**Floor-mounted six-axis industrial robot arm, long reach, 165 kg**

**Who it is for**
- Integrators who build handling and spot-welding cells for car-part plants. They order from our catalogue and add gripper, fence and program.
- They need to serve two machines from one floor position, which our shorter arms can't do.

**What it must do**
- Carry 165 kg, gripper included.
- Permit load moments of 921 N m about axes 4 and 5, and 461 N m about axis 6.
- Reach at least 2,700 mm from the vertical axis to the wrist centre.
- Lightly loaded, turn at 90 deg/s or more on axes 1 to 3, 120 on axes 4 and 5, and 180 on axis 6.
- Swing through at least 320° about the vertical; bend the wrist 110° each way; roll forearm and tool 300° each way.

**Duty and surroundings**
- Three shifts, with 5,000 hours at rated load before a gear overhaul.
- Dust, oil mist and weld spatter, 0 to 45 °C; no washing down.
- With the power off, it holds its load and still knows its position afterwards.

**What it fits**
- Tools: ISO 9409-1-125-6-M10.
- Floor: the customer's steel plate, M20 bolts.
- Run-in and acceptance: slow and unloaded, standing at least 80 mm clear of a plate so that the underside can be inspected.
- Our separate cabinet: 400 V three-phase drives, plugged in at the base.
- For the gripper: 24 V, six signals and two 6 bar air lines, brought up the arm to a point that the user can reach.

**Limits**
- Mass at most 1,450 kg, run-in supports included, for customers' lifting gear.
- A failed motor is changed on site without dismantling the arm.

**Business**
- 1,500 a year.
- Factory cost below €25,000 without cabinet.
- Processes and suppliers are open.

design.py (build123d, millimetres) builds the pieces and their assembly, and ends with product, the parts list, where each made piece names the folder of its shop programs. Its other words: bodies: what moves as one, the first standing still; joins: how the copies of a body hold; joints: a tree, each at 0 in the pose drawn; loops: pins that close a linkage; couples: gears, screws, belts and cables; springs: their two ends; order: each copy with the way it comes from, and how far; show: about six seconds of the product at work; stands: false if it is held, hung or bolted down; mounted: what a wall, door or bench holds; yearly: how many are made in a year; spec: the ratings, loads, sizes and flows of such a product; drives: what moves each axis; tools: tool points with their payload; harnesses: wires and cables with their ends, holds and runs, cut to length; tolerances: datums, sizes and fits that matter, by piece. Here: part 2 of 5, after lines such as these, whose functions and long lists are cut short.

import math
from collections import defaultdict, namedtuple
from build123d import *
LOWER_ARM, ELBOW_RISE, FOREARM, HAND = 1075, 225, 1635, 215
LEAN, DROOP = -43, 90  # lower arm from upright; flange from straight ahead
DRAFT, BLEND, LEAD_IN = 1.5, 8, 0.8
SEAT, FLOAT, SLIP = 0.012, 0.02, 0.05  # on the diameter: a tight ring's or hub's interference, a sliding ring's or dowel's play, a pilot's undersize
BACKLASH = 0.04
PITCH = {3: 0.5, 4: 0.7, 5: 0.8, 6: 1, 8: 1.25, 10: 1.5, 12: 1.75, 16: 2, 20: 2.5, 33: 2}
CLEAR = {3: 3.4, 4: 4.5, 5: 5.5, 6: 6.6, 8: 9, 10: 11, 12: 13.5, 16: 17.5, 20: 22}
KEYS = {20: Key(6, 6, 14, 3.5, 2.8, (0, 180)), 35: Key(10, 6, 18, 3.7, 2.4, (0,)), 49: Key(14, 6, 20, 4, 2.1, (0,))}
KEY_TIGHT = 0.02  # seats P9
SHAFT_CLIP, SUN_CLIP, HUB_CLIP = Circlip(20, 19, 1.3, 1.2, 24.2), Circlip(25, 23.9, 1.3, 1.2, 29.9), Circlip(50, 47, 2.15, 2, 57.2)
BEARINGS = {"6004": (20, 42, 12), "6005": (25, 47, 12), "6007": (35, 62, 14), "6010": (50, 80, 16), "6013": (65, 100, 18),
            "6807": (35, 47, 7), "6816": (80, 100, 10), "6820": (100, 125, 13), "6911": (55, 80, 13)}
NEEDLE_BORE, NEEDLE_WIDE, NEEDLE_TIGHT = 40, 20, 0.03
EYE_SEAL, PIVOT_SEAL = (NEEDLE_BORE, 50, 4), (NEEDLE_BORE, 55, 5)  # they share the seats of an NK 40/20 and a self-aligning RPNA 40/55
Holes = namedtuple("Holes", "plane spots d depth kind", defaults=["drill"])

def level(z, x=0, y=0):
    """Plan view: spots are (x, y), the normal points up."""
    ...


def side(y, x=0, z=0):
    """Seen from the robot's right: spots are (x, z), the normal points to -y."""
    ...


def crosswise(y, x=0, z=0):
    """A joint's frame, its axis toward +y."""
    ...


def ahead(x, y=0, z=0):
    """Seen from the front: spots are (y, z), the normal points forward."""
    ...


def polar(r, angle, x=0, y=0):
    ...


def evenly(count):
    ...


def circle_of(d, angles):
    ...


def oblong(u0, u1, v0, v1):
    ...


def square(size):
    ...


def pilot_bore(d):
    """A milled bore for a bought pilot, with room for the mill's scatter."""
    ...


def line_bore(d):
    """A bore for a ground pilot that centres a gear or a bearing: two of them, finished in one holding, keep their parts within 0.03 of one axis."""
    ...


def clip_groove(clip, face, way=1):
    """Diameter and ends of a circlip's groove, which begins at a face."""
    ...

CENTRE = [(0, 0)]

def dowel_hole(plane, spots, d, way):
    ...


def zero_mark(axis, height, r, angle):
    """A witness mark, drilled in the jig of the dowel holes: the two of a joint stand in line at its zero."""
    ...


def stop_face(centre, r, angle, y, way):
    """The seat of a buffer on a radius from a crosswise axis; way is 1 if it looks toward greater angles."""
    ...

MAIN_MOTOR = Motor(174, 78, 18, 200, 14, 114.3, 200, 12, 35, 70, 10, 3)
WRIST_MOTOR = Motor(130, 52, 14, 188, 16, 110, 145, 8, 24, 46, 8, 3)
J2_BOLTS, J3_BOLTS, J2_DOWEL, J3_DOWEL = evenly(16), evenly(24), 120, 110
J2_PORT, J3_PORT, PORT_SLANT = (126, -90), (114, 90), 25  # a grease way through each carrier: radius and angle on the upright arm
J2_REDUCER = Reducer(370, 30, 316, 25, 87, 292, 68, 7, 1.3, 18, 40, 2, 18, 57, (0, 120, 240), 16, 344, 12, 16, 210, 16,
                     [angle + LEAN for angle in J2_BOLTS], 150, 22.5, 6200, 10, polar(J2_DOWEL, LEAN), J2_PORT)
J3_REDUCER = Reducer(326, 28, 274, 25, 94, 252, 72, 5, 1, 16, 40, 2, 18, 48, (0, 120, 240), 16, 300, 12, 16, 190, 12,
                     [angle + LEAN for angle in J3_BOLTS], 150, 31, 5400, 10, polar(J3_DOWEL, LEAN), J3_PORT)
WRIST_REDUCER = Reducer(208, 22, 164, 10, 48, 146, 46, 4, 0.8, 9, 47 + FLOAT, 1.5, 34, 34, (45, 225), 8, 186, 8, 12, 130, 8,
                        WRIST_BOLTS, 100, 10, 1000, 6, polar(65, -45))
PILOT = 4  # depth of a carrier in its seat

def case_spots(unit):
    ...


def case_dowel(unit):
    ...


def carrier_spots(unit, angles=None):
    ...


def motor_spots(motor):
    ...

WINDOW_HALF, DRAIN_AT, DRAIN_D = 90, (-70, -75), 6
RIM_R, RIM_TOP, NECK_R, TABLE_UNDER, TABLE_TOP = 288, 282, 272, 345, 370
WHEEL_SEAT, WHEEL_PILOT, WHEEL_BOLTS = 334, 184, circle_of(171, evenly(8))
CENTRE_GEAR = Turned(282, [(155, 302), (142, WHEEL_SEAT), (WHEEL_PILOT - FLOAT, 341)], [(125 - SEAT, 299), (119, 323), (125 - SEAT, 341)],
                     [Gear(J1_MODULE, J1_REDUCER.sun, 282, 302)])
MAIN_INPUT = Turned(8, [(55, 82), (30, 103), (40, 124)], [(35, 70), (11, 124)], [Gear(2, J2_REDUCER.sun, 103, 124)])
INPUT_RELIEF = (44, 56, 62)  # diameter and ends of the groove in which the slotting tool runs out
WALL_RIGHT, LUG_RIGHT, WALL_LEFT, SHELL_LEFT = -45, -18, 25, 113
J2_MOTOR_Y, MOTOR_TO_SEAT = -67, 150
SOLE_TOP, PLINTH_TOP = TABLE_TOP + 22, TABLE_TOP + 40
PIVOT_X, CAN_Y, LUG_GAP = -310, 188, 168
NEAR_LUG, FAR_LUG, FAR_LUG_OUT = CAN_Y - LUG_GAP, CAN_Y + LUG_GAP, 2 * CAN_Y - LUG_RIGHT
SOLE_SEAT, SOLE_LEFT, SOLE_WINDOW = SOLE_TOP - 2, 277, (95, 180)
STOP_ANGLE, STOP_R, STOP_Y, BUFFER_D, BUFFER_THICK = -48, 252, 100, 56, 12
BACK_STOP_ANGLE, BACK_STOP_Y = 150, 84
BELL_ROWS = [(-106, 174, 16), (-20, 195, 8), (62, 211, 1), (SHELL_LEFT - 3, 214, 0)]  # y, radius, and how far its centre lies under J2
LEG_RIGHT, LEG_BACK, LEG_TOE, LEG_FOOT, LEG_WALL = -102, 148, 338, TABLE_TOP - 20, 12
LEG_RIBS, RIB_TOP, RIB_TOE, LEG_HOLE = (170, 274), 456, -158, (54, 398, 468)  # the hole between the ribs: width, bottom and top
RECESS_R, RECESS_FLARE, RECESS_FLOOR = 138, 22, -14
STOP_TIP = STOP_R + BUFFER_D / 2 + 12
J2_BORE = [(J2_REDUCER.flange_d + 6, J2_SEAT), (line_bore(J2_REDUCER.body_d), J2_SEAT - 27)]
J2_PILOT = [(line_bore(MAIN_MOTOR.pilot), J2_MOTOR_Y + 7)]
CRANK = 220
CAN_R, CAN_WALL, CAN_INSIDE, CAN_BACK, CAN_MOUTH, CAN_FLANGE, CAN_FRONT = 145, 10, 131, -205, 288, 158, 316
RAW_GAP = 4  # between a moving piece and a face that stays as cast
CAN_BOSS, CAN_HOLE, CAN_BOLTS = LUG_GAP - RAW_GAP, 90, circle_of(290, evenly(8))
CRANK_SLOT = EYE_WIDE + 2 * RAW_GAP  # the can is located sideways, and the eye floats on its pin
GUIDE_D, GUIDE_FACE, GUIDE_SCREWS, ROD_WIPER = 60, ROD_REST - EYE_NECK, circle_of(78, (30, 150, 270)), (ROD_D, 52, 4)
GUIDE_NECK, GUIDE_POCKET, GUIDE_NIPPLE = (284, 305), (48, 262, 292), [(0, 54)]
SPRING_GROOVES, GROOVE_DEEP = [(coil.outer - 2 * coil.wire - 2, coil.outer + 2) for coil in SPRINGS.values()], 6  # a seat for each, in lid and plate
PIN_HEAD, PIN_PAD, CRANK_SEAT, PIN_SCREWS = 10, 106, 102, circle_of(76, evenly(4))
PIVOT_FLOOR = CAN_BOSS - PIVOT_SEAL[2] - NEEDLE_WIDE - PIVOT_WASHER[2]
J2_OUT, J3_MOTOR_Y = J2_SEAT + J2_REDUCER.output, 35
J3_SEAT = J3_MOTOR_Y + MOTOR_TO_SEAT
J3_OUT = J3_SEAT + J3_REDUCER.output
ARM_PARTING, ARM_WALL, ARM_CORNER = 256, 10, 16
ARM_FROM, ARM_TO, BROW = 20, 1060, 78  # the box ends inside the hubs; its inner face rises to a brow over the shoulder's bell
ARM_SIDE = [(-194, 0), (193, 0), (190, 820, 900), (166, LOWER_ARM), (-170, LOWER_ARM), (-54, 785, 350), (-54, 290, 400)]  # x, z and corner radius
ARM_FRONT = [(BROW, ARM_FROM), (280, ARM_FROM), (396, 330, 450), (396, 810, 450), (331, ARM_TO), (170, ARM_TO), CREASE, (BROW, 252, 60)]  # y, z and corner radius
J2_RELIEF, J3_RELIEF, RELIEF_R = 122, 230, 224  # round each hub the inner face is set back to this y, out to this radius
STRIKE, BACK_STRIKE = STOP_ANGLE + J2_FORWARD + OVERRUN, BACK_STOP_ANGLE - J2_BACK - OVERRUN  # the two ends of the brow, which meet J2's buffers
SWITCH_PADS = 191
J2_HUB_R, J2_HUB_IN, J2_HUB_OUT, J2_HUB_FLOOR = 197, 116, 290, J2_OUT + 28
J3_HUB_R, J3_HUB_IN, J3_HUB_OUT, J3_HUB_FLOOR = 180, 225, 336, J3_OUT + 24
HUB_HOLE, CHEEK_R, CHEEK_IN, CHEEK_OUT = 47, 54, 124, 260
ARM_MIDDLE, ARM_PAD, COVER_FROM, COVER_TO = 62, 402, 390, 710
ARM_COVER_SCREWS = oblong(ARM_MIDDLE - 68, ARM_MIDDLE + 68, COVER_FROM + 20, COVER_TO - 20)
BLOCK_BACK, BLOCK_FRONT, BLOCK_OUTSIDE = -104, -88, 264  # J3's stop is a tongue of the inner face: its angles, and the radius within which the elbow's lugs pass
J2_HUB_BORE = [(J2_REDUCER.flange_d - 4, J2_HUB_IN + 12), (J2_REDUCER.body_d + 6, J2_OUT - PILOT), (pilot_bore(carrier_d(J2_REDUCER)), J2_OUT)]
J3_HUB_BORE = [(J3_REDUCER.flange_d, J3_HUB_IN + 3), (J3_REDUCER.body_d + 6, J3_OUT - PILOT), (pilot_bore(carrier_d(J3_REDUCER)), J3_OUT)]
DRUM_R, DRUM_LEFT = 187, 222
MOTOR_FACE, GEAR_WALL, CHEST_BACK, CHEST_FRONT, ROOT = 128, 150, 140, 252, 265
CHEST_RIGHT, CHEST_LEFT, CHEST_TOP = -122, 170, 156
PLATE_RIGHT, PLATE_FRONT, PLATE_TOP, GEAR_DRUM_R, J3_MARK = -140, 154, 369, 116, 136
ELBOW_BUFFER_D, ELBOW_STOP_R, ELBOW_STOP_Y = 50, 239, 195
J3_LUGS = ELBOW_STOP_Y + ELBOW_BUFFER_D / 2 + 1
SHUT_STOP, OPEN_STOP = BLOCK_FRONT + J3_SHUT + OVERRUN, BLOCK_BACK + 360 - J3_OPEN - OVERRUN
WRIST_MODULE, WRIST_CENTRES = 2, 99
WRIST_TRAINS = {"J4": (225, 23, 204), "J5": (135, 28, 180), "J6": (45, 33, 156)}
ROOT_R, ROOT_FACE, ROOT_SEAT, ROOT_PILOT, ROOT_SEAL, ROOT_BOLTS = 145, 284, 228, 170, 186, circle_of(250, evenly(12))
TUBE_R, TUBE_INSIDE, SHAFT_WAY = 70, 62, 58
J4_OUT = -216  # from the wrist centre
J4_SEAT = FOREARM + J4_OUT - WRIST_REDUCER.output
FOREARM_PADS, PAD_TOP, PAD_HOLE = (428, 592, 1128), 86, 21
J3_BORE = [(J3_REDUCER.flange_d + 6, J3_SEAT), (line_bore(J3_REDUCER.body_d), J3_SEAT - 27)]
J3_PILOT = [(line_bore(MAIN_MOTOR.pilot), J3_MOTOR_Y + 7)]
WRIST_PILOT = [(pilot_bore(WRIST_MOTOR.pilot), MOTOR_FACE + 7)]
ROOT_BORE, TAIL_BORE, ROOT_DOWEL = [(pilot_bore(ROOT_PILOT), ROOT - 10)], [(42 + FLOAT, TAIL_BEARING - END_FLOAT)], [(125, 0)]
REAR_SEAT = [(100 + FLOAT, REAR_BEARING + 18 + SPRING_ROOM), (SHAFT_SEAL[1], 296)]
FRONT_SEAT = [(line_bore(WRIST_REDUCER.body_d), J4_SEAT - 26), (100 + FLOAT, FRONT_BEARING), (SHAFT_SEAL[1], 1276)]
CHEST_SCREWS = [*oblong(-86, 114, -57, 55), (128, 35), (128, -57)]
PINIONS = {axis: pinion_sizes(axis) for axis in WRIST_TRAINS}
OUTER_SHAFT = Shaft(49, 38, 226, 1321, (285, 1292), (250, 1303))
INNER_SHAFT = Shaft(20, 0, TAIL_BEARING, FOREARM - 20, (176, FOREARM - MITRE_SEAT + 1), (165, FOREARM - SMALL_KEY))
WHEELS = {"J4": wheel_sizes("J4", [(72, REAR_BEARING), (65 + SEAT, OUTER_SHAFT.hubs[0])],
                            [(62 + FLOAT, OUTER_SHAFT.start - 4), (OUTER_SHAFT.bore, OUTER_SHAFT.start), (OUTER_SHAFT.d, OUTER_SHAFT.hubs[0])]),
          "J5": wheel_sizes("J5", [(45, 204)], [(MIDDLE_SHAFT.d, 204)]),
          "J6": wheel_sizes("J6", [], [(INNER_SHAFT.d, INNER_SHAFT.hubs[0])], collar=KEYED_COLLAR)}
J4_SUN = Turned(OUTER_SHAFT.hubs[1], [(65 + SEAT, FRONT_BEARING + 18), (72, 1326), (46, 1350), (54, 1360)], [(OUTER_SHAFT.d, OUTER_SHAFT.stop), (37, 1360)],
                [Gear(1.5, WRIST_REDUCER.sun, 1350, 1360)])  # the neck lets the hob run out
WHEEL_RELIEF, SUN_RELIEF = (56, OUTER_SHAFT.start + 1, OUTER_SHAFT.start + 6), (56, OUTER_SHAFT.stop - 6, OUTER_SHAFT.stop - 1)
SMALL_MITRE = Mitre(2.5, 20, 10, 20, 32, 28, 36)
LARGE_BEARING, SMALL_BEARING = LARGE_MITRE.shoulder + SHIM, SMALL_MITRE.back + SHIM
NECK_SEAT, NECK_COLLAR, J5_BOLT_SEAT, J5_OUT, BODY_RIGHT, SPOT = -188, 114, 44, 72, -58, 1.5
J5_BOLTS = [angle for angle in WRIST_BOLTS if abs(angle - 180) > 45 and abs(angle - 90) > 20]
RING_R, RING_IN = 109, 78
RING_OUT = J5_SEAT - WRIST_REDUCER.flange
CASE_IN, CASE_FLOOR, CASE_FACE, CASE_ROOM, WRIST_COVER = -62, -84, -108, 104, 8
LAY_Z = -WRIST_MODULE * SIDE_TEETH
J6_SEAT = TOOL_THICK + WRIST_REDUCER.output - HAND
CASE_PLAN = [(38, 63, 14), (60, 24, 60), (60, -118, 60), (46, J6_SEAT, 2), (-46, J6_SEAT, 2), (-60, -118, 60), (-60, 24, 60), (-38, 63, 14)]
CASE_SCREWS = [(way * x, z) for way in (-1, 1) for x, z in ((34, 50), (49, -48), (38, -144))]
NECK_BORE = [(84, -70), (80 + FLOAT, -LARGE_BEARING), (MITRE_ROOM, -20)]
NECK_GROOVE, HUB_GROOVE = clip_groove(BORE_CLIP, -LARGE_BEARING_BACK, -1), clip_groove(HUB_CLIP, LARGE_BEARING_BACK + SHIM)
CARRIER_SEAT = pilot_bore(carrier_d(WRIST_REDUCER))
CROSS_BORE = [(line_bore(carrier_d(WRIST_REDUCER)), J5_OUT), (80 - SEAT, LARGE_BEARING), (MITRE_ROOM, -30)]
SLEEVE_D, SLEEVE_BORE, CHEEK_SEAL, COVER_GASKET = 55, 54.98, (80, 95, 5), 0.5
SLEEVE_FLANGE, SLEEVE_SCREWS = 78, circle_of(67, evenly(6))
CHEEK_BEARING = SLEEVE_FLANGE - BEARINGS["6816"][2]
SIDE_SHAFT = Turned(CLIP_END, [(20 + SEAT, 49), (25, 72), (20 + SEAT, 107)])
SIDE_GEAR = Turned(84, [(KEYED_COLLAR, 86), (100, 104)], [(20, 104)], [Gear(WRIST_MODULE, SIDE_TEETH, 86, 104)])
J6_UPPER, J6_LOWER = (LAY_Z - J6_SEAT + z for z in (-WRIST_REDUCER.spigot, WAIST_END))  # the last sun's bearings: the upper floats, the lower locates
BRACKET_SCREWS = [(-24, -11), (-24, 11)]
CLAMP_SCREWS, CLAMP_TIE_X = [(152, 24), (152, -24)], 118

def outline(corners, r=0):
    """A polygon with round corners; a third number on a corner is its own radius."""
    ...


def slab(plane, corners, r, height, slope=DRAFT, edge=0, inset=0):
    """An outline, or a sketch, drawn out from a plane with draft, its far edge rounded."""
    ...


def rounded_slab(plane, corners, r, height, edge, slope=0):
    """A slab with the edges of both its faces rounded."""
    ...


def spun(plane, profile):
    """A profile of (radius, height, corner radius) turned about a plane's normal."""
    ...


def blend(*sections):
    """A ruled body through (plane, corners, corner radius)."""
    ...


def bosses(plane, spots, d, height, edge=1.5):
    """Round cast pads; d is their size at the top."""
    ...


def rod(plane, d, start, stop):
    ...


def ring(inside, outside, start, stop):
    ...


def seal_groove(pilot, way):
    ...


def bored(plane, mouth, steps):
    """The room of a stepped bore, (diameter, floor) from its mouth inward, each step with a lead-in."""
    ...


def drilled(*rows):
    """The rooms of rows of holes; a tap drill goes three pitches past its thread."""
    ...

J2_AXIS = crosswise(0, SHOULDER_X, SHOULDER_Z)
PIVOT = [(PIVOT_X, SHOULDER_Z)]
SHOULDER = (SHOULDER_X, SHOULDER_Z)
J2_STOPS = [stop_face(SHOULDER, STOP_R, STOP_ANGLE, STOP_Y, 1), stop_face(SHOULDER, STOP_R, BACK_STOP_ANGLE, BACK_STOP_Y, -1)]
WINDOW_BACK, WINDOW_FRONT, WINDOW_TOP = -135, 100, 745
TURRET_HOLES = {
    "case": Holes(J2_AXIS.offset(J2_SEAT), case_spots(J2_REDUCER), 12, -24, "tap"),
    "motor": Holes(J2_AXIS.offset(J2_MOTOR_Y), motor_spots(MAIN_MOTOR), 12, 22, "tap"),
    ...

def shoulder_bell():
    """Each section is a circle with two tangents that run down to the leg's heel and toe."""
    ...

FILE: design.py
def turret_wall():
    """It carries the balancer's pull to the shoulder; a pocket over the window runs out behind the rim."""
    with BuildPart() as wall:
        add(slab(side(WALL_LEFT), [(-305, 418, 16), (-305, 535, 60), (-192, 803, 24), (-60, 803, 300), (300, 840), (240, 670), (170, 340), (-197, 340), (-197, 412, 20)],
                 0, WALL_LEFT - WALL_RIGHT))
        for end, r in ((0, 12), (-1, 6)):
            fillet(wall.faces().sort_by(Axis.Y)[end].edges().filter_by(lambda edge: edge.center().X < LEG_BACK and edge.center().Z > LEG_FOOT), r)
        add(slab(side(WALL_RIGHT - 5), [(-85, 757), (89, 757, 40), (180, 666), (260, 666), (260, 810), (-85, 783)], 10, -45, 4, 8), mode=Mode.SUBTRACT)
        fillet(wall.edges(Select.NEW).filter_by_position(Axis.Y, WALL_RIGHT - 0.1, WALL_RIGHT + 0.1), 4)
    return wall.part


def front_stop():
    """A gusset under the forward buffer, which runs out on the leg."""
    tip = STOP_TIP - STOP_R + 4
    with BuildPart() as lug:
        add(slab(side(STOP_Y + 36), [polar(170, STOP_ANGLE, *SHOULDER), polar(STOP_TIP, STOP_ANGLE, *SHOULDER), polar(STOP_TIP, STOP_ANGLE - 5, *SHOULDER), (330, 396)], 0, 220, 0))
        add(slab(J2_STOPS[0], [(-130, -195), (tip, -28), (tip, -300), (-130, -300)], 0, -200, 0), mode=Mode.SUBTRACT)
        fillet(lug.edges(), 5)
    return lug.part


def turret_sole():
    """The plate on the turntable, and the far lug of the balancer on its plinth."""
    with BuildPart() as sole:
        add(slab(level(340), [(-194, -30), (330, -30), (344, 112), (306, 212), (200, FAR_LUG_OUT - 8), (-258, FAR_LUG_OUT - 8), (-252, 300), (-204, 130)], 8, SOLE_TOP - 340, 0, 4))
        add(slab(level(340), [(-215, 178), (-180, 178), (-140, 240), (80, 240), (80, 282), (44, 304), (44, FAR_LUG_OUT - 10), (-254, FAR_LUG_OUT - 10),
                              (-249, 300)], 8, PLINTH_TOP - 340, 0, 4))
        add(rounded_slab(side(FAR_LUG), [(-262, 378, 8), (-262, 545, 60), (-392, 660, 56), (-300, 752, 56), (48, 410, 20), (48, 378, 8)], 0, FAR_LUG - FAR_LUG_OUT, 6))
    return sole.part


def turret_skin(stock=0):
    above_sole = lambda edge: edge.center().Z > TABLE_TOP
    with BuildPart() as skin:
        add(turret_wall())
        add(shoulder_bell())
        fillet(skin.edges(Select.NEW).filter_by(above_sole), 6)
        add(front_stop())
        fillet(skin.edges(Select.NEW).filter_by(lambda edge: edge.bounding_box().min.Y < STOP_Y), 10)
        add(rod(J2_AXIS, 450, BELL_ROWS[-1][0], 200), mode=Mode.SUBTRACT)
        add(rod(J2_AXIS, 426, SHELL_LEFT - 10, SHELL_LEFT + stock))
        add(spun(J2_AXIS, [(0, RECESS_FLOOR), (RECESS_R, RECESS_FLOOR, 10), polar(110, RECESS_FLARE - 90, RECESS_R, RECESS_FLOOR), (0, -120)]), mode=Mode.SUBTRACT)
        fillet(skin.edges(Select.NEW), 4)
        add(slab(side(RECESS_FLOOR + 4, *SHOULDER), [(-94, -122, 28), (94, -122, 28), (94, 94), (-94, 94)], 14, RECESS_FLOOR + 4 - J2_MOTOR_Y + stock))
        fillet(skin.edges(Select.NEW), 4)
        for x in LEG_RIBS:
            add(rounded_slab(ahead(x - 9), [(LEG_RIGHT + 10, 340), (LEG_RIGHT + 10, RIB_TOP + 15), (RIB_TOE, TABLE_TOP + 8, 12), (RIB_TOE, 340)], 0, 18, 4))
            fillet(skin.edges(Select.NEW).filter_by(above_sole), 4)
        add(slab(level(340), oblong(*LEG_RIBS, RIB_TOE + 8, LEG_RIGHT + 4), 0, SOLE_TOP - 340, 0, 3))
        add(rounded_slab(side(NEAR_LUG + 3), [(-282, 530, 10), (-386, 668, 70), (-318, 799, 24), (-150, 799, 10), (-150, 530, 10)], 0, NEAR_LUG + 3 - LUG_RIGHT, 5, DRAFT))
        fillet(skin.edges(Select.NEW).filter_by(lambda edge: edge.center().Y < 0), 4)
        add(rounded_slab(side(SHELL_LEFT - 1), [polar(r, BACK_STOP_ANGLE + more, *SHOULDER) for r, more in ((175, 0), (STOP_TIP - 6, 0), (STOP_TIP - 6, 8), (175, 30))], 10, SHELL_LEFT - 10, 5))
        add(turret_sole())
        if stock:
            add([*bosses(side(LUG_RIGHT), PIVOT, PIN_PAD, stock), *bosses(side(FAR_LUG_OUT), PIVOT, PIN_PAD, -stock)])
        split(bisect_by=level(TABLE_TOP - stock))
    return skin.part


def turret_room(stock=0):
    wide, low, high = LEG_HOLE
    with BuildPart() as room:
        add(blend((side(LEG_RIGHT + LEG_WALL), [(161, 320), (306, 320), (433, 540), (154, 540)], 12),
                  (side(BELL_ROWS[-1][0] - LEG_WALL), [(161, 320), (306, 320), (462, 540), (130, 540)], 12)))  # hollow leg
        add(spun(J2_AXIS, [(0, -120), (194, -120), (172, -62, 20), (190, -16, 20), (190, 38, 10), (202, 50, 10), (202, 200), (0, 200)]), mode=Mode.SUBTRACT)
        add(slab(side(LEG_RIGHT + 20), oblong((sum(LEG_RIBS) - wide) / 2, (sum(LEG_RIBS) + wide) / 2, low, high), wide / 2 - 1, 34, 0))
        add(slab(side(68), [(WINDOW_BACK, 320), (WINDOW_BACK, 640), (-92, WINDOW_TOP), (WINDOW_FRONT, WINDOW_TOP), (WINDOW_FRONT, 320)], 28, 130, 0))
        add(spun(J2_AXIS, [(0, J2_MOTOR_Y - 30), (52, J2_MOTOR_Y - 30), (52, J2_MOTOR_Y + 16), (40, J2_MOTOR_Y + 16), (40, J2_MOTOR_Y + 28),
                           (80, J2_MOTOR_Y + 32, 8), (80, RECESS_FLOOR + LEG_WALL, 8), (176, RECESS_FLOOR + LEG_WALL, 10), (176, 44, 10), (140, 44), (140, 80), (0, 80)]))
        add(bored(J2_AXIS, SHELL_LEFT + stock, [(d - 2 * stock, floor + stock) for d, floor in J2_BORE]))
        add(slab(level(320), oblong(-105, 105, *SOLE_WINDOW), 30, 90, 0))  # lightening window
        add([slab(level(320), corners, 10, TABLE_TOP + 8 - 320, 0) for corners in (oblong(-125, 125, 60, 198), oblong(-290, 330, SOLE_LEFT, 420))])
        add(slab(side(FAR_LUG_OUT + 6), [(-240, 412), (-240, 590), (-205, 615), (-10, 412)], 14, 26, 3))  # pocket
        add(slab(side(WALL_LEFT + 5), [(-400, 525), (-304, 525), (-184, 810), (-400, 810)], 5, WALL_LEFT + 5 - NEAR_LUG, 0))  # way in for the can's boss
        add(slab(side(WALL_LEFT + 5), [(-280, 440), (-275, 540), (-215, 620), (-215, 690), (-176, 778), (-112, 778), (-158, 660), (-158, 440)], 14, 42, 0, 6))  # pocket
    return room.part


def make_turret():
    with BuildPart() as part:
        add(turret_skin())
        add(turret_room(), mode=Mode.SUBTRACT)
        add(bored(J2_AXIS, J2_MOTOR_Y, J2_PILOT), mode=Mode.SUBTRACT)
        add(drilled(*TURRET_HOLES.values()), mode=Mode.SUBTRACT)
    return part.part


J3_AXIS = crosswise(0, 0, LOWER_ARM)
ARM_TIES = [Plane((ARM_MIDDLE - 16, ARM_PAD, z), (1, 0, 0), (0, 1, 0)) for z in (340, 760)]
ARM_HOLES = {
    "J2 carrier": Holes(crosswise(J2_OUT), carrier_spots(J2_REDUCER, J2_BOLTS), CLEAR[16], J2_HUB_FLOOR - J2_OUT),
    "J2 seats": Holes(crosswise(J2_HUB_FLOOR - 2), [*carrier_spots(J2_REDUCER, J2_BOLTS), polar(*J2_PORT)], 28, 4, "spot"),
    "J3 carrier": Holes(J3_AXIS.offset(J3_OUT), carrier_spots(J3_REDUCER, J3_BOLTS), CLEAR[12], J3_HUB_FLOOR - J3_OUT),
    "J3 seats": Holes(J3_AXIS.offset(J3_HUB_FLOOR - 2), [*carrier_spots(J3_REDUCER, J3_BOLTS), polar(*J3_PORT)], 22, 4, "spot"),
    # Inlet and outlet lie on opposite sides of each reducer, so that new grease flushes its discs, pins and bearings.
    "J2 way": Holes(crosswise(J2_OUT), [polar(*J2_PORT)], DRAIN_D, 10),
    "J2 outlet": Holes(crosswise(J2_HUB_FLOOR - 2), [polar(*J2_PORT)], 12, -19, "tap"),
    "J3 way": Holes(J3_AXIS.offset(J3_OUT), [polar(*J3_PORT)], DRAIN_D, 10),
    "J3 inlet": Holes(J3_AXIS.offset(J3_HUB_FLOOR - 2), [polar(*J3_PORT)], 10, -10, "tap"),
    "J2 dowel": dowel_hole(crosswise(J2_OUT), [(J2_DOWEL, 0)], J2_REDUCER.dowel, 1),
    "J3 dowel": dowel_hole(J3_AXIS.offset(J3_OUT), [(J3_DOWEL, 0)], J3_REDUCER.dowel, 1),
    "J2 mark": zero_mark(crosswise(0), J2_HUB_IN + 7, J2_HUB_R - 3, 0),
    "J3 mark": zero_mark(J3_AXIS, J3_HUB_IN + 7, J3_HUB_R - 1, -J3_MARK),
    "J2 cap": Holes(crosswise(J2_HUB_FLOOR), CENTRE, HUB_HOLE, -22, "ream"),
    "J3 cap": Holes(J3_AXIS.offset(J3_HUB_FLOOR), CENTRE, HUB_HOLE, -18, "ream"),
    "crank": Holes(crosswise(CHEEK_OUT, -CRANK), CENTRE, NEEDLE_BORE, CHEEK_IN - CHEEK_OUT - 2, "ream"),
    "pin": Holes(crosswise(CHEEK_OUT, -CRANK), PIN_SCREWS, 6, -14, "tap"),
    "cover": Holes(side(ARM_PAD), ARM_COVER_SCREWS, 6, 11, "tap"),
    "switch pads": Holes(side(SWITCH_PADS), [(38, 786), (90, 799)], 8, -17, "tap"),  # for J3's limit switch, which is an option
    **{f"tie {k}": Holes(plane, BRACKET_SCREWS, 6, -11, "tap") for k, plane in enumerate(ARM_TIES)},
}


def arm_beam(wall=0):
    """The box of the lower arm: its side view, drafted both ways from the parting, cut to its front view."""
    with BuildPart() as beam:
        add([slab(side(ARM_PARTING), ARM_SIDE, 0, height, inset=wall) for height in (200, -200)])
        add(slab(ahead(-300), ARM_FRONT, 0, 600, 0, inset=wall), mode=Mode.INTERSECT)
        fillet(beam.edges().filter_by(lambda edge: abs((edge % 0.5).Z) > 0.5 and abs(edge.center().Y - ARM_PARTING) > 1), ARM_CORNER - wall)
    return beam.part


def hub_relief(z, floor, sectors, wall=0):
    """Where the inner face is set back: a circle round a hub, and the sectors (radius, first and last angle) in which the buffers travel."""
    with BuildSketch() as plan:
        Circle(RELIEF_R)
        for r, first, last in sectors:
            with BuildLine():
                arc = CenterArc((0, 0), r, first, last - first)
                Polyline(arc @ 1, (0, 0), arc @ 0)
            make_face()
        fillet(plan.vertices(), 14)
    return slab(side(floor - 70, 0, z), plan.sketch, 0, -70 - wall, edge=5, inset=-wall)


def arm_reliefs(wall=0):
    return [hub_relief(0, J2_RELIEF, [(STOP_TIP + 4, BACK_STRIKE, 190)], wall),
            hub_relief(LOWER_ARM, J3_RELIEF, [(BLOCK_OUTSIDE + 10, BLOCK_FRONT, -10), (400, -170, BLOCK_BACK)], wall)]


def forward_lug():
    """The horn of the brow, which meets the forward buffer."""
    with BuildPart() as lug:
        add(slab(side(ARM_PARTING - 2), [polar(RELIEF_R - 6, STRIKE), polar(314, STRIKE), polar(314, STRIKE + 7), (160, 240), polar(RELIEF_R + 8, 50)], 10, ARM_PARTING - 2 - BROW))
        add(slab(level(0), [(180, 262), (330, 262), (330, 84)], 0, 300, 0), mode=Mode.SUBTRACT)
        fillet(lug.edges(Select.NEW).filter_by(lambda edge: edge.center().Y < ARM_PARTING - 3), 4)
        fillet(lug.faces().sort_by(Axis.Y)[0].edges(), 6)
    return lug.part


def lower_arm_skin(stock=0):
    with BuildPart() as skin:
        add(arm_beam())
        for relief in arm_reliefs():
            add(relief, mode=Mode.SUBTRACT)
            fillet(skin.edges(Select.NEW).filter_by(lambda edge: ARM_FROM + 1 < edge.center().Z < ARM_TO - 1), 6)
        add(forward_lug())
        for axis, r, inner, outer in ((crosswise(0), J2_HUB_R, J2_HUB_IN, J2_HUB_OUT), (J3_AXIS, J3_HUB_R, J3_HUB_IN, J3_HUB_OUT)):
            add(spun(axis, [(0, inner - stock), (r - 1 - (ARM_PARTING - inner) / 60, inner - stock), (r, ARM_PARTING), (r - 3, outer, 16), (0, outer)]))
        add(slab(side(ARM_PARTING), [(-120, -125, 10), (-CRANK - 100, 0, CHEEK_R), (-120, 125, 10)], 0, ARM_PARTING - CHEEK_IN, edge=5))
        add(bosses(side(ARM_PARTING - 1), [(-CRANK, 0)], 98, ARM_PARTING - 4 - CHEEK_OUT))
        add([*bosses(side(ARM_PAD - 16), ARM_COVER_SCREWS, 22 - stock / 5, -16 - stock, 0), *bosses(side(SWITCH_PADS + 12), ARM_HOLES["switch pads"].spots, 24, 12),
             *(slab(tie.offset(-20), oblong(-42, 6, -24, 24), 8, 20 + stock, 5) for tie in ARM_TIES)])
    return skin.part


def lower_arm_room(stock=0):
    with BuildPart() as room:
        add(arm_beam(ARM_WALL))
        add([*arm_reliefs(ARM_WALL), rod(crosswise(0), 2 * J2_HUB_R - 14, 0, 500), rod(J3_AXIS, 2 * J3_HUB_R - 10, 0, 500)], mode=Mode.SUBTRACT)
        add([slab(side(350), oblong(ARM_MIDDLE - 36, ARM_MIDDLE + 36, z - 50, z + 50), 30, -70, 0) for z in (465, 635)])  # core windows
        add(slab(side(180), [(170, 134), (232, 164), (232, 184), (170, 210)], 8, 80, 2, 8))  # the horn is cored out
        for axis, inner, bore, floor, r, shift in ((crosswise(0), J2_HUB_IN, J2_HUB_BORE, J2_HUB_FLOOR, 163, 15), (J3_AXIS, J3_HUB_IN, J3_HUB_BORE, J3_HUB_FLOOR, 161, 0)):
            seat = bore[-1][1]
            add(bored(axis, inner - stock, [(d - 2 * stock, deep - stock) for d, deep in bore]))
            add([spun(axis, [(0, inner - 30), (70, inner - 30), (70, seat + 8), (20, seat + 8), (20, floor + 5), (0, floor + 5)]),
                 spun(crosswise(0, shift, axis.origin.Z), [(0, floor), (r, floor, 12), (r + 6, 400), (0, 400)])])
        add(slab(side(CAN_Y + CRANK_SLOT / 2), [(-330, -190), (-205, -190), (-160, -60), (-172, 40), (-205, 170), (-330, 170)], 10, CRANK_SLOT, 0))
    return room.part


def make_lower_arm():
    with BuildPart() as part:
        add(lower_arm_skin())
        add(lower_arm_room(), mode=Mode.SUBTRACT)
        add(rod(crosswise(0, -CRANK), CRANK_SEAT, CHEEK_OUT, 330), mode=Mode.SUBTRACT)
        add(drilled(*ARM_HOLES.values()), mode=Mode.SUBTRACT)
    return part.part


FOREARM_AXIS = ahead(0, 0, ELBOW_RISE)
WRIST_MOTOR_AXES = {axis: ahead(0, *polar(WRIST_CENTRES, angle, 0, ELBOW_RISE)) for axis, (angle, _, _) in WRIST_TRAINS.items()}
ELBOW_TIE = Plane((177, CHEST_LEFT, 122), (0, 0, -1), (0, 1, 0))
J3_STOPS = [stop_face((0, 0), ELBOW_STOP_R, SHUT_STOP, ELBOW_STOP_Y, -1), stop_face((0, 0), ELBOW_STOP_R, OPEN_STOP, ELBOW_STOP_Y, 1)]
ELBOW_HOLES = {
    "case": Holes(crosswise(J3_SEAT), case_spots(J3_REDUCER), 12, -22, "tap"),
    "motor": Holes(crosswise(J3_MOTOR_Y), motor_spots(MAIN_MOTOR), 12, 22, "tap"),
    "root": Holes(FOREARM_AXIS.offset(ROOT), ROOT_BOLTS, 12, -24, "tap"),
    "case dowel": dowel_hole(crosswise(J3_SEAT), case_dowel(J3_REDUCER), J3_REDUCER.dowel, -1),
    "root dowel": dowel_hole(FOREARM_AXIS.offset(ROOT), ROOT_DOWEL, 10, -1),
    "zero mark": zero_mark(crosswise(0), DRUM_LEFT - 7, 193, -J3_MARK),
    **{f"buffer {k}": Holes(plane, CENTRE, 10, -17, "tap") for k, plane in enumerate(J3_STOPS)},
    "plate pads": Holes(side(PLATE_RIGHT - 3), [(142, 340), (142, 120)], 6, -8, "tap"),
    "front pads": Holes(ahead(CHEST_FRONT + 2), [(-90, -82), (112, -82)], 6, -8, "tap"),
    "drum pad": Holes(side(116), [(-136, 94)], 8, -12, "tap"),
    **{axis: Holes(plane.offset(MOTOR_FACE), motor_spots(WRIST_MOTOR), 8, 14, "tap") for axis, plane in WRIST_MOTOR_AXES.items()},
    "motors, through": Holes(ahead(MOTOR_FACE), [(plane.origin.Y + y, plane.origin.Z + z) for plane in WRIST_MOTOR_AXES.values() for y, z in motor_spots(WRIST_MOTOR)
                                                 if plane.origin.Y + y < -GEAR_DRUM_R and plane.origin.Z + z > CHEST_TOP], 8 - PITCH[8], PLATE_FRONT + BLEND - MOTOR_FACE),
    "cover": Holes(ahead(CHEST_FRONT), CHEST_SCREWS, 6, -11, "tap"),
    "pads": Holes(side(CHEST_RIGHT - 4), [*oblong(177, 238, -56, 57), (193, 145), (150, -97)], 8, -12, "tap"),
    "clamp": Holes(side(CHEST_RIGHT), CLAMP_SCREWS, 6, -11, "tap"),
    "gear way": Holes(side(-146), [(180, 276)], 6, -56),
    "gear plug": Holes(side(-146), [(180, 276)], 12, -20, "tap"),
    "J3 way": Holes(ahead(-102), [(104, -62)], 6, 64),
    "J3 plug": Holes(ahead(-102), [(104, -62)], 12, 20, "tap"),
    "gear inlet way": Holes(level(PLATE_TOP), [(160, 80)], 5, -46),
    "gear inlet": Holes(level(PLATE_TOP), [(160, 80)], 10, -12, "tap"),
    "tie": Holes(ELBOW_TIE, BRACKET_SCREWS, 6, -13, "tap"),
}


def gear_chest(stock):
    """The wrist motors' plate and the drum round the wheels, with a swelling over the upper pinions and flat walls beside the lower one."""
    with BuildPart() as chest:
        add(spun(FOREARM_AXIS, [(0, GEAR_WALL), (GEAR_DRUM_R, GEAR_WALL), (GEAR_DRUM_R, 212, 30), (ROOT_R, 242, 8), (ROOT_R, ROOT + stock), (0, ROOT + stock)]))
        add(slab(FOREARM_AXIS.offset(GEAR_WALL), [(-105, 10, 0), (105, 10, 0), (126, 52, 30), (126, 134), (-126, 134), (-126, 52, 30)], 55, 66, 0, 12))
        fillet(chest.edges(Select.NEW), 5)
        add(slab(ahead(MOTOR_FACE + 2), [(PLATE_RIGHT, 88), (20, 88), (152, 133), (152, 250), (142, 290), (142, PLATE_TOP), (PLATE_RIGHT, PLATE_TOP)], 18,
                 PLATE_FRONT - MOTOR_FACE - 2, 0, 3))
        fillet(chest.edges(Select.NEW), 5)
        add(slab(FOREARM_AXIS.offset(GEAR_WALL), oblong(-114, 114, -85, 0), 0, 92, 0))
    return chest.part


def elbow_skin(stock=0):
    with BuildPart() as skin:
        add(spun(crosswise(0), [(0, 122), (140, 124), (DRUM_R - 3, 138, 14), (DRUM_R + stock / 10, DRUM_LEFT + stock), (0, DRUM_LEFT + stock)]))
        add(slab(side(130), square(194), 16, 130 - J3_MOTOR_Y + stock))
        fillet(skin.edges(Select.NEW), BLEND)
        add(slab(side(CHEST_LEFT), [(96, -119), (CHEST_FRONT, -103), (CHEST_FRONT, CHEST_TOP), (CHEST_BACK, CHEST_TOP), (CHEST_BACK, -55, 70)], 9, CHEST_LEFT - CHEST_RIGHT, 0, 6))
        add(blend((side(150), [(-30, -180), (120, -152), (246, -98), (130, -60)], 4), (side(-112), [(104, -116), (150, -114), (246, -101), (150, -80)], 4)))
        add(gear_chest(stock))
        add(slab(FOREARM_AXIS.offset(MOTOR_FACE + 2), [(-134, -131), (0, -131), (0, 4), (134, 4), (134, 136), (-134, 136)], 16, -2 - stock, 0))
        add(slab(side(CHEST_LEFT - 14), [(10, 150), (134, 262), (PLATE_FRONT - 4, 262, 5), (PLATE_FRONT - 4, 100), (10, 100)], 16, 16, 0, 4))  # rib
        add([slab(side(CHEST_RIGHT + 4), oblong(162, CHEST_FRONT - 3, z - 15, z + 15), 13, 8, 5, 1.5) for z in (-56, 57)])
        add(bosses(side(CHEST_RIGHT + 12), ELBOW_HOLES["pads"].spots[4:], 26, 16))
        add([*bosses(side(-100), ELBOW_HOLES["gear plug"].spots, 32, 46), *bosses(level(PLATE_TOP - 16), ELBOW_HOLES["gear inlet"].spots, 26, 16)])
        add(bosses(ahead(-88), ELBOW_HOLES["J3 plug"].spots, 32, -14))
        for angle, high in ((-88, 214), (-128, 196), (J3_MARK, 194)):  # two dogs for the limit switch, and the zero mark's pad
            add(slab(side(DRUM_LEFT + stock), [polar(170, angle - 9), polar(high, angle - 4), polar(high, angle + 4), polar(170, angle + 9)], 6, 68 + stock, edge=3))
            fillet(skin.edges(Select.NEW), BLEND)
        add([*bosses(side(PLATE_RIGHT + 4), ELBOW_HOLES["plate pads"].spots, 22, 7), *bosses(ahead(CHEST_FRONT - 2), ELBOW_HOLES["front pads"].spots, 22, 4),
             *bosses(side(140), ELBOW_HOLES["drum pad"].spots, 24, 24)])
        add(slab(side(J3_LUGS), [polar(205, SHUT_STOP), polar(BLOCK_OUTSIDE, SHUT_STOP), (246, -92), (246, -72), (186, -62)], 3, 76, 0))
        add(slab(side(J3_LUGS), [polar(175, OPEN_STOP), polar(BLOCK_OUTSIDE, OPEN_STOP), polar(BLOCK_OUTSIDE, OPEN_STOP - 5), polar(175, OPEN_STOP - 18)], 3, 76, 0))
    return skin.part


def elbow_room(stock=0):
    with BuildPart() as room:
        add(spun(crosswise(0), [(0, J3_MOTOR_Y - 30), (52, J3_MOTOR_Y - 30), (52, J3_MOTOR_Y + 16), (40, J3_MOTOR_Y + 16), (40, 62), (82, 68, 8), (82, 137),
                                (122, 137, 4), (122, 180), (0, 180)]))
        add(bored(crosswise(0), DRUM_LEFT + stock, [(d - 2 * stock, floor + stock) for d, floor in J3_BORE]))
        add([rod(FOREARM_AXIS, ROOT_PILOT - 6, GEAR_WALL, ROOT + 30), slab(FOREARM_AXIS.offset(GEAR_WALL),
                                                                           [(-102, -92, 90), (102, -92, 90), (102, 102, 100), (-102, 102, 100)], 0, 80, 0, 8)])
        add(slab(FOREARM_AXIS.offset(GEAR_WALL), oblong(-90, 90, 50, 118), 30, 52, 0, 8))
        for axis, plane in WRIST_MOTOR_AXES.items():
            add([rod(plane, PINIONS[axis].outside[-1][0] + 8, MOTOR_FACE, WRIST_TRAINS[axis][2] + 26), rod(plane, 30, GEAR_WALL, WRIST_TRAINS[axis][2] + 37),
                 rod(plane, 102, MOTOR_FACE - 30, MOTOR_FACE + 13)])
        add(slab(side(CHEST_LEFT - 26), oblong(CHEST_BACK + 12, CHEST_FRONT - 12, -92, 120), 14, CHEST_LEFT - CHEST_RIGHT - 43, 0))  # cable box
        add(blend((side(CHEST_LEFT - 27), [(50, -146), (116, -138), (190, -106), (190, -76), (140, -76)], 5),
                  (side(-50), [(116, -113), (140, -112), (190, -100), (190, -76), (156, -76)], 4)))  # pocket
        add([slab(ahead(225), oblong(-72, 104, -48, 78), 14, 60, 0), slab(ahead(180), oblong(-100, 24, -48, 76), 20, -60, 0),
             slab(side(130), oblong(182, 239, 50, 119.5), 14, -70, 0)])
    return room.part

def make_elbow_housing():
    with BuildPart() as part:
        add(elbow_skin())
        add(elbow_room(), mode=Mode.SUBTRACT)
        add([bored(crosswise(0), J3_MOTOR_Y, J3_PILOT), bored(FOREARM_AXIS, ROOT, ROOT_BORE), bored(FOREARM_AXIS, GEAR_WALL, TAIL_BORE)], mode=Mode.SUBTRACT)
        add([bored(plane, MOTOR_FACE, WRIST_PILOT) for plane in WRIST_MOTOR_AXES.values()], mode=Mode.SUBTRACT)
        add(FOREARM_AXIS.offset(ROOT).location * seal_groove(ROOT_SEAL, -1), mode=Mode.SUBTRACT)
        add(drilled(*ELBOW_HOLES.values()), mode=Mode.SUBTRACT)
    return part.part


FOREARM_HOLES = {
    "root": Holes(ahead(ROOT), ROOT_BOLTS, CLEAR[12], ROOT_FACE - ROOT + 5),
    "case": Holes(ahead(J4_SEAT), case_spots(WRIST_REDUCER), 8, -15, "tap"),
    "root dowel": dowel_hole(ahead(ROOT), ROOT_DOWEL, 10, 1),
    "case dowel": dowel_hole(ahead(J4_SEAT), case_dowel(WRIST_REDUCER), WRIST_REDUCER.dowel, -1),
    "zero mark": zero_mark(ahead(0), J4_SEAT - 7, RING_R, 30),
    "pads": Holes(level(PAD_TOP), [(x, way * PAD_HOLE) for x in FOREARM_PADS for way in (-1, 1)], 10, -19, "tap"),
    "grease way": Holes(side(-90), [(1314, 0)], 5, -23),
    "grease way, ahead": Holes(ahead(FRONT_SEAT[0][1]), [(-70, 0)], 5, -33),
    "nipple": Holes(side(-90), [(1314, 0)], 10, -12, "tap"),
}


def forearm_skin(stock=0):
    back, front, pilot = ROOT - stock, J4_SEAT + stock, (ROOT_PILOT - SLIP) / 2 + stock
    with BuildPart() as skin:
        add(spun(ahead(0), [(0, back - 6), (pilot - LEAD_IN, back - 6), (pilot, back - 6 + LEAD_IN), (pilot, back), (ROOT_R, back), (ROOT_R, ROOT_FACE + stock),
                            (ROOT_SEAT / 2, ROOT_FACE + stock), (ROOT_SEAT / 2, ROOT_FACE + 3.5), (105, ROOT_FACE + 4.5, 14), (TUBE_R + 1, 335, 90),
                            (TUBE_R, 1285, 60), (98, 1340, 12), (RING_R, 1346, 4), (RING_R, front), (0, front)]))
        add([slab(level(50, x), oblong(-18, 18, -38, 38), 15, PAD_TOP + stock - 50, 4) for x in FOREARM_PADS])
        fillet(skin.edges(Select.NEW), BLEND)
        add(bosses(side(-66), FOREARM_HOLES["nipple"].spots, 26, 24))
        fillet(skin.edges(Select.NEW), BLEND / 2)
    return skin.part


def forearm_room(stock=0):
    return spun(ahead(0), [(0, ROOT - 70), (47, ROOT - 70), (47, 281), (37, 281), (37, 304), (SHAFT_WAY / 2, 304), (SHAFT_WAY / 2, 312), (58, 312, 8),
                           (TUBE_INSIDE, 350, 40), (TUBE_INSIDE, 1270, 14),
                           (40, 1260), (SHAFT_WAY / 2, 1260), (SHAFT_WAY / 2, 1268), (37, 1268), (37, 1307), (47, 1307), (47, 1348), (79, 1348), (79, J4_SEAT + 70),
                           (0, J4_SEAT + 70)])


def make_forearm():
    with BuildPart() as part:
        add(forearm_skin())
        add(forearm_room(), mode=Mode.SUBTRACT)
        add([bored(ahead(0), ROOT - 6, REAR_SEAT), bored(ahead(0), J4_SEAT, FRONT_SEAT)], mode=Mode.SUBTRACT)
        add(drilled(*FOREARM_HOLES.values()), mode=Mode.SUBTRACT)
    return part.part


SLEEVE_SEAT, MITRE_CORE = [(line_bore(SLEEVE_D), -28)], 68
BODY_HOLES = {
    "J4 carrier": Holes(ahead(J4_OUT), carrier_spots(WRIST_REDUCER), CLEAR[8], NECK_SEAT - J4_OUT + 1),
    "J5 carrier": Holes(crosswise(J5_OUT), carrier_spots(WRIST_REDUCER, J5_BOLTS), CLEAR[8], J5_BOLT_SEAT - J5_OUT - 2 * SPOT),
    "J5 seats": Holes(crosswise(J5_BOLT_SEAT), carrier_spots(WRIST_REDUCER, J5_BOLTS), 14, -2 * SPOT, "spot"),
    "J4 dowel": dowel_hole(ahead(J4_OUT), [WRIST_REDUCER.dowel_at], WRIST_REDUCER.dowel, 1),
    "J5 dowel": dowel_hole(side(J5_OUT), [WRIST_REDUCER.dowel_at], WRIST_REDUCER.dowel, 1),
    "J4 mark": zero_mark(ahead(0), J4_OUT + 3, 89, 30),
    "J5 mark": zero_mark(crosswise(0), J5_OUT - 4, 88, -90),
    "trunnion": Holes(crosswise(BODY_RIGHT), SLEEVE_SCREWS, 6, 13, "tap"),
    "pad": Holes(side(-90), [(-205, z) for z in (-32, -19, 19, 32)], 6, -9, "tap"),
}


def wrist_body_skin(stock=0):
    back, left = J4_OUT - PILOT - stock, J5_OUT + PILOT + stock
    with BuildPart() as skin:
        add(spun(ahead(0), [(0, back), (89, back), (89, -200, 8), (79 - stock, NECK_SEAT + stock), (NECK_COLLAR / 2, NECK_SEAT + stock), (NECK_COLLAR / 2, NECK_SEAT + 3.5),
                            (53, NECK_SEAT + 6, 4), (52, -120, 60), (47, -75, 60), (47, 0), (0, 0)]))
        add(spun(crosswise(0), [(0, left), (78, left), (78, RING_IN - RAW_GAP), (88, RING_IN - RAW_GAP), (88, 58, 10), (78, J5_BOLT_SEAT - SPOT, 5), (50, J5_BOLT_SEAT - SPOT, 6),
                                (48.5, BODY_RIGHT - stock), (0, BODY_RIGHT - stock)]))
        fillet(skin.edges(Select.NEW), BLEND / 2)
        add(slab(side(-74), oblong(-216, -194, -42, 42), 4, 16, 0, 1.5))
    return skin.part


def wrist_body_room(stock=0):
    r, shoulder = MITRE_CORE / 2, LARGE_BEARING + 3
    with BuildPart() as room:
        add(spun(ahead(0), [(0, J4_OUT - 50), (39.5, J4_OUT - 50), (39.5, -78), (37, -74), (37, -shoulder), (r, -shoulder), (r, -20), (0, -20)]))
        add(spun(crosswise(0), [(0, J5_OUT + 40), (37, J5_OUT + 40), (37, shoulder), (r, shoulder), (r, -27), (24, -27), (24, BODY_RIGHT - 40), (0, BODY_RIGHT - 40)]))
    return room.part


def make_wrist_body():
    with BuildPart() as part:
        add(wrist_body_skin())
        add(wrist_body_room(), mode=Mode.SUBTRACT)
        add([bored(ahead(0), J4_OUT - PILOT, [(CARRIER_SEAT, J4_OUT), *NECK_BORE]), bored(crosswise(0), J5_OUT + PILOT, CROSS_BORE)], mode=Mode.SUBTRACT)
        add([bored(crosswise(0), BODY_RIGHT, SLEEVE_SEAT), rod(ahead(0), *NECK_GROOVE)], mode=Mode.SUBTRACT)
        add(drilled(*BODY_HOLES.values()), mode=Mode.SUBTRACT)
    return part.part


LAY_AXIS = crosswise(0, 0, LAY_Z)
FORK_HOLES = {
    "J5 case": Holes(crosswise(RING_OUT), case_spots(WRIST_REDUCER), 8, -14, "tap"),
    "J6 case": Holes(level(J6_SEAT), [spot for spot in case_spots(WRIST_REDUCER) if spot[1] > CASE_FLOOR], 8, 14, "tap"),
    "J6 case, through": Holes(level(J6_SEAT), [spot for spot in case_spots(WRIST_REDUCER) if spot[1] < CASE_FLOOR], 8, 16, "tap"),
    "J5 dowel": dowel_hole(crosswise(RING_OUT), case_dowel(WRIST_REDUCER), WRIST_REDUCER.dowel, -1),
    "J6 dowel": dowel_hole(level(J6_SEAT), case_dowel(WRIST_REDUCER), WRIST_REDUCER.dowel, 1),
    "J5 mark": zero_mark(crosswise(0), RING_IN + 6, RING_R, -90 + DROOP),
    "J6 mark": zero_mark(level(0), J6_SEAT + 7, 106, 180),
    "cover": Holes(side(CASE_FACE), CASE_SCREWS, 5, -12, "tap"),
    "grease outlet": Holes(side(RING_OUT), [(0, J6_SEAT + 16)], 6, 14, "tap"),
}
CROSS_SEAT = [(100 + FLOAT, 1 - CHEEK_BEARING), (CHEEK_SEAL[1], CASE_IN + 1)]  # the cheek floats on its bearing
# The lay shaft's boss tapers to pass the wrist's neck at both ends of J5's swing, and its bore steps down round the mitre gear's toe.
LAY_SEAT, TOE_ROOM = [(64, -80), (SLEEVE_BORE, -20)], (50, -15)
CHEEK_CORE = CHEEK_SEAL[1] - 6
RING_BORE, J6_BORE = [(line_bore(WRIST_REDUCER.body_d), RING_IN - 1)], [(pilot_bore(WRIST_REDUCER.body_d), J6_SEAT + 22), (60, J6_SEAT + 43)]


def wrist_fork_skin(stock=0):
    sole, rim = J6_SEAT - stock, WRIST_REDUCER.flange_d / 2
    plan = [(106, -52), (106, 48), (66, RING_OUT - 2), (-66, RING_OUT - 2), (-106, 48), (-106, -52), (-50, CASE_FACE + 4), (50, CASE_FACE + 4)]
    crown = [(46, -40), (46, 40), (40, RING_OUT - 8), (-40, RING_OUT - 8), (-46, 40), (-46, -40), (-40, CASE_FACE + 10), (40, CASE_FACE + 10)]
    with BuildPart() as skin:
        with BuildSketch(side(RING_IN)):
            Circle(RING_R)
            add(outline([(-102, -38), (-60, J6_SEAT - 6), (60, J6_SEAT - 6), (102, -38)]))
        extrude(amount=RING_IN - RING_OUT - stock)
        add(blend((level(sole), plan, 20), (level(-143), plan, 20), (level(-135), [(0.9 * x, y) for x, y in plan], 20), (level(-99), crown, 10)))
        add(spun(level(0), [(0, sole), (rim, sole), (rim, -142), (rim - 8, -136), (0, -136)]))
        add(slab(side(CASE_FACE - stock), [(x - math.copysign(2.4, x), z - 6) if z == J6_SEAT else (x, z, r) for x, z, r in CASE_PLAN], 0, CASE_FACE - stock - CASE_IN, -1.2))
        add(spun(LAY_AXIS, [(0, CASE_IN - 5), (41, CASE_IN - 5), (36, -28, 30), (23, 2, 16), (0, 16)]))
        split(bisect_by=level(sole))
        split(bisect_by=side(RING_OUT + stock))
    return skin.part


def wrist_fork_room(stock=0):
    with BuildPart() as room:
        add([rod(crosswise(0), WRIST_REDUCER.body_d - 6, RING_IN - 5, RING_OUT + 30), rod(level(0), WRIST_REDUCER.body_d - 6, J6_SEAT - 30, J6_SEAT + 19)])
        add([rod(axis, CASE_ROOM - 2 * stock, CASE_FACE - 30, CASE_FLOOR - stock) for axis in (crosswise(0), LAY_AXIS)])
        add([rod(crosswise(0), CHEEK_CORE, CASE_FACE, CASE_IN + 5), rod(level(0), 54, J6_SEAT, J6_SEAT + 45)])
        add([rod(LAY_AXIS, round(d) - 6, CASE_FACE, floor - 3) for d, floor in (LAY_SEAT[-1], TOE_ROOM)])
    return room.part


def make_wrist_fork():
    with BuildPart() as part:
        add(wrist_fork_skin())
        add(wrist_fork_room(), mode=Mode.SUBTRACT)
        add([bored(crosswise(0), RING_OUT, RING_BORE), bored(crosswise(0), CASE_FLOOR, CROSS_SEAT), bored(LAY_AXIS, CASE_FLOOR, LAY_SEAT)], mode=Mode.SUBTRACT)
        add([bored(level(0), J6_SEAT, J6_BORE), rod(LAY_AXIS, TOE_ROOM[0], CASE_FLOOR, TOE_ROOM[1])], mode=Mode.SUBTRACT)
        add(drilled(*FORK_HOLES.values()), mode=Mode.SUBTRACT)
    return part.part


CAN_HOLES = {
    "lid": Holes(ahead(CAN_MOUTH), CAN_BOLTS, 12, -22, "tap"),
    "back": Holes(ahead(CAN_BACK), circle_of(124, evenly(6)), 6, 11, "tap"),
}
CAN_BORE, CAP_BORE = [(2 * CAN_INSIDE + 4, CAN_MOUTH - 8)], [(CAN_HOLE, CAN_BACK + 14)]


def balancer_can_skin(stock=0):
    with BuildPart() as skin:
        add(spun(ahead(0), [(0, CAN_BACK - stock), (76 - stock / 2, CAN_BACK - stock), (80, -197, 4), (CAN_R - 1, -182, 34), (CAN_R, CAN_MOUTH - 48, 20),
                            (CAN_FLANGE, CAN_MOUTH - 32, 6), (CAN_FLANGE, CAN_MOUTH + stock), (0, CAN_MOUTH + stock)]))
        for way in (-1, 1):
            add(spun(crosswise(0), [(0, way * 120), (66, way * 120), (46, way * (CAN_BOSS - 8), 12), (45, way * (CAN_BOSS + stock)), (0, way * (CAN_BOSS + stock))]))
            fillet(skin.edges(Select.NEW), BLEND)
            add(slab(side(0), oblong(-108, -72, -142, -70), 14, way * 104, 2, 8))  # feet on which the loose can rests
            fillet(skin.edges(Select.NEW), BLEND)
    return skin.part


def balancer_can_room(stock=0):
    wide = CAN_R - CAN_WALL  # the wall is thicker under the trunnions and at the mouth
    return spun(ahead(0), [(0, CAN_BACK - 60), (42, CAN_BACK - 60), (42, -184), (34, -184), (34, -176), (wide, -170, 24), (wide, -45), (CAN_INSIDE, -35),
                           (CAN_INSIDE, 35), (wide, 45),
                           (wide, CAN_MOUTH - 50), (CAN_INSIDE, CAN_MOUTH - 40), (CAN_INSIDE, CAN_MOUTH + 80), (0, CAN_MOUTH + 80)])


def needle_seat(way):
    return [(PIVOT_SEAL[1] - NEEDLE_TIGHT, way * PIVOT_FLOOR)]


def make_balancer_can():
    with BuildPart() as part:
        add(balancer_can_skin())
        add(balancer_can_room(), mode=Mode.SUBTRACT)
        add([bored(ahead(0), CAN_MOUTH, CAN_BORE), bored(ahead(0), CAN_BACK, CAP_BORE)], mode=Mode.SUBTRACT)
        add([bored(crosswise(0), way * CAN_BOSS, needle_seat(way)) for way in (-1, 1)], mode=Mode.SUBTRACT)
        add(drilled(*CAN_HOLES.values()), mode=Mode.SUBTRACT)
    return part.part


LID_RIM, LID_BOSS, LID_PILOT, LID_BORE = CAN_MOUTH + 22, 124, CAN_BORE[0][0] - 0.2, [(GUIDE_D, CAN_MOUTH - 52)]
LID_HOLES = {
    "bolt holes": Holes(level(LID_RIM), CAN_BOLTS, CLEAR[12], CAN_MOUTH - 5 - LID_RIM),
    "guide": Holes(level(CAN_FRONT), GUIDE_SCREWS, 6, -13, "tap"),
    "nipple": Holes(level(CAN_FRONT), GUIDE_NIPPLE, 6, -9, "tap"),
    "grease way": Holes(level(CAN_FRONT), GUIDE_NIPPLE, 4, -25),
    "cross way": Holes(Plane(Pos(0, GUIDE_D / 2 - 1, GUIDE_NECK[1] - 3) * Rot(-110, 0, 0)), CENTRE, 3, 27),  # drilled through the bore's mouth
}


def balancer_lid_skin(stock=0):
    seat, pilot, hub = CAN_MOUTH - stock, LID_PILOT / 2, LID_BORE[0][1] + 1
    return spun(level(0), [(0, hub), (32, hub), (33, hub - 4), (40, hub - 4, 3), (42, CAN_MOUTH - 4, 3), (52, CAN_MOUTH - 4), (54 + stock, seat - GROOVE_DEEP),
                           (pilot + stock, seat - GROOVE_DEEP), (pilot + 1.1 * stock, seat), (CAN_FLANGE - 0.5, seat), (CAN_FLANGE, LID_RIM + stock),
                           (LID_BOSS / 2 + stock, LID_RIM + stock), (LID_BOSS / 2 + 0.9 * stock, CAN_FRONT + stock), (0, CAN_FRONT + stock)])


def make_balancer_lid():
    with BuildPart() as part:
        add(balancer_lid_skin())
        add([bored(level(0), CAN_FRONT, LID_BORE), *drilled(*LID_HOLES.values())], mode=Mode.SUBTRACT)
        add([ring(*groove, CAN_MOUTH - GROOVE_DEEP, CAN_MOUTH) for groove in SPRING_GROOVES], mode=Mode.SUBTRACT)
    return part.part


# ================================================================ turned pieces and gears
def contour(start, steps, way=1):
    """(radius, z) along a stepped shaft (way 1) or bore (way -1), every outer corner chamfered."""
    points, low = [], start
    for k, (d, high) in enumerate(steps):
        r = d / 2
        drops = [way * (r - steps[n][0] / 2) if 0 <= n < len(steps) else 2 * LEAD_IN for n in (k - 1, k + 1)]
        a, b = (min(LEAD_IN, max(drop, 0) / 2) if r else 0 for drop in drops)
        points += [(r - way * a, low), (r, low + a)] if a else [(r, low)]
        points += [(r, high - b), (r - way * b, high)] if b else [(r, high)]
        low = high
    return points


def whole_bore(sizes):
    stop = sizes.outside[-1][1]
    return list(sizes.bore) if sizes.bore and sizes.bore[-1][1] == stop else [*sizes.bore, (0, stop)]


def half_tooth(module, teeth, r):
    """Half the angle, in degrees, of a 20 degree involute tooth at radius r."""
    pressure = math.radians(20)
    there = math.acos(min(1, module * teeth / 2 * math.cos(pressure) / r))
    return math.degrees((math.pi / 2 - BACKLASH / module) / teeth + math.tan(pressure) - pressure - math.tan(there) + there)


def gear_outline(module, teeth):
    """A spur gear with a tooth on +x."""
    pitch = module * teeth / 2
    root, tip = pitch - 1.25 * module, pitch + module + 0.1
    foot = max(root, pitch * math.cos(math.radians(20)))
    flank = [(r, half_tooth(module, teeth, r)) for r in (foot, (foot + tip) / 2, tip)]
    edges = []
    for k in range(teeth):
        turn = 360 * k / teeth
        rise, fall = ([polar(r, turn + way * half) for r, half in flank] for way in (-1, 1))
        before, after, following = (polar(root, turn + angle) for angle in (-flank[0][1], flank[0][1], 360 / teeth - flank[0][1]))
        edges += [Edge.make_three_point_arc(*rise), Edge.make_line(rise[2], fall[2]), Edge.make_three_point_arc(*fall[::-1]), Edge.make_line(after, following)]
        if foot > root:
            edges += [Edge.make_line(before, rise[0]), Edge.make_line(fall[0], after)]
    return Face(Wire(edges))


def key_floors(d, z):
    """The floors of the key seats at one place of a shaft."""
    return [Plane(Rot(0, 0, turn) * Plane((d / 2 - KEYS[d].seat, 0, z), (0, 0, 1), (1, 0, 0)).location) for turn in KEYS[d].turns]


def key_seats(d, z):
    half = (KEYS[d].wide - KEY_TIGHT) / 2
    end = KEYS[d].long / 2 + half
    return [slab(floor, oblong(-end, end, -half, half), half - 0.05, KEYS[d].high, 0) for floor in key_floors(d, z)]


def mitre_front(mitre):
    """From the apex to the flat inside the small end of the teeth."""
    cone = mitre.module * mitre.teeth / math.sqrt(2)
    return round((cone + 1.25 * mitre.module) * (1 - mitre.face / cone) / math.sqrt(2), 1)


Keyway = namedtuple("Keyway", "wide high start stop both", defaults=[False])  # high: over the axis, toward +x; both: toward -x too


def keyway_room(way):
    return slab(level(way.start), oblong(-way.high * way.both, way.high, -way.wide / 2, way.wide / 2), 0, way.stop - way.start, 0)


def turned(sizes, keyway=None, relief=None, keys=(), clips=(), holes=()):
    """relief: a groove in the bore; keys: (diameter, z) of seats on the outside; clips: circlips' grooves there."""
    with BuildPart() as part:
        with BuildSketch(Plane.XZ):
            add(outline(contour(sizes.start, sizes.outside) + contour(sizes.start, whole_bore(sizes), -1)[::-1]))
        revolve(axis=Axis.Z)
        for gear in sizes.gears:
            with BuildSketch(level(gear.start)):
                Circle(gear.module * (gear.teeth / 2 + 2))
                add(gear_outline(gear.module, gear.teeth), mode=Mode.SUBTRACT)
            extrude(amount=gear.stop - gear.start, mode=Mode.SUBTRACT)
        if keyway:
            add(keyway_room(keyway), mode=Mode.SUBTRACT)
        if relief:
            add(rod(Plane.XY, *relief), mode=Mode.SUBTRACT)
        if keys or holes:
            add([*(seat for key in keys for seat in key_seats(*key)), *(ring(d, d + 4, *ends) for d, *ends in clips), *drilled(*holes)], mode=Mode.SUBTRACT)
    return part.part


def hub_keyway(d, start, stop):
    return Keyway(KEYS[d].wide, d / 2 + KEYS[d].way, start, stop, len(KEYS[d].turns) > 1)


def motor_keyway(sizes, motor, stop=None):
    return Keyway(motor.key, motor.shaft / 2 + motor.key_top + 0.3, sizes.start, stop or sizes.outside[-1][1])


INPUT_WAY = motor_keyway(MAIN_INPUT, MAIN_MOTOR, INPUT_RELIEF[1] + 2)
PINION_WAYS = {axis: motor_keyway(sizes, WRIST_MOTOR) for axis, sizes in PINIONS.items()}
WHEEL_WAYS = {axis: hub_keyway(sizes.bore[-1][0], WHEEL_RELIEF[2] - 2 if axis == "J4" else sizes.start, sizes.bore[-1][1]) for axis, sizes in WHEELS.items()}
SUN_WAY, SIDE_WAY = hub_keyway(OUTER_SHAFT.d, J4_SUN.start, SUN_RELIEF[1] + 2), hub_keyway(SMALL_MITRE.bore, SIDE_GEAR.start, SIDE_GEAR.bore[-1][1])
MITRE_CLIP = clip_groove(SHAFT_CLIP, mitre_front(SMALL_MITRE), -1)
SIDE_CLIPS, J6_CLIPS = (MITRE_CLIP, clip_groove(SHAFT_CLIP, SIDE_GEAR.bore[-1][1])), (MITRE_CLIP, clip_groove(SUN_CLIP, J6_LOWER + BEARINGS["6005"][2]))
NOSE_THREAD = Holes(level(INNER_SHAFT.stop), CENTRE, 6, -12, "tap")
PULLER_THREAD = Holes(level(SIDE_SHAFT.outside[-1][1]), CENTRE, 6, -12, "tap")  # a screw in it draws the gear on, so that the bearings take no force
WHEEL_THREADS = Holes(level(CENTRE_GEAR.bore[-1][1]), WHEEL_BOLTS, 6, WHEEL_SEAT - CENTRE_GEAR.bore[-1][1] - 2, "tap")
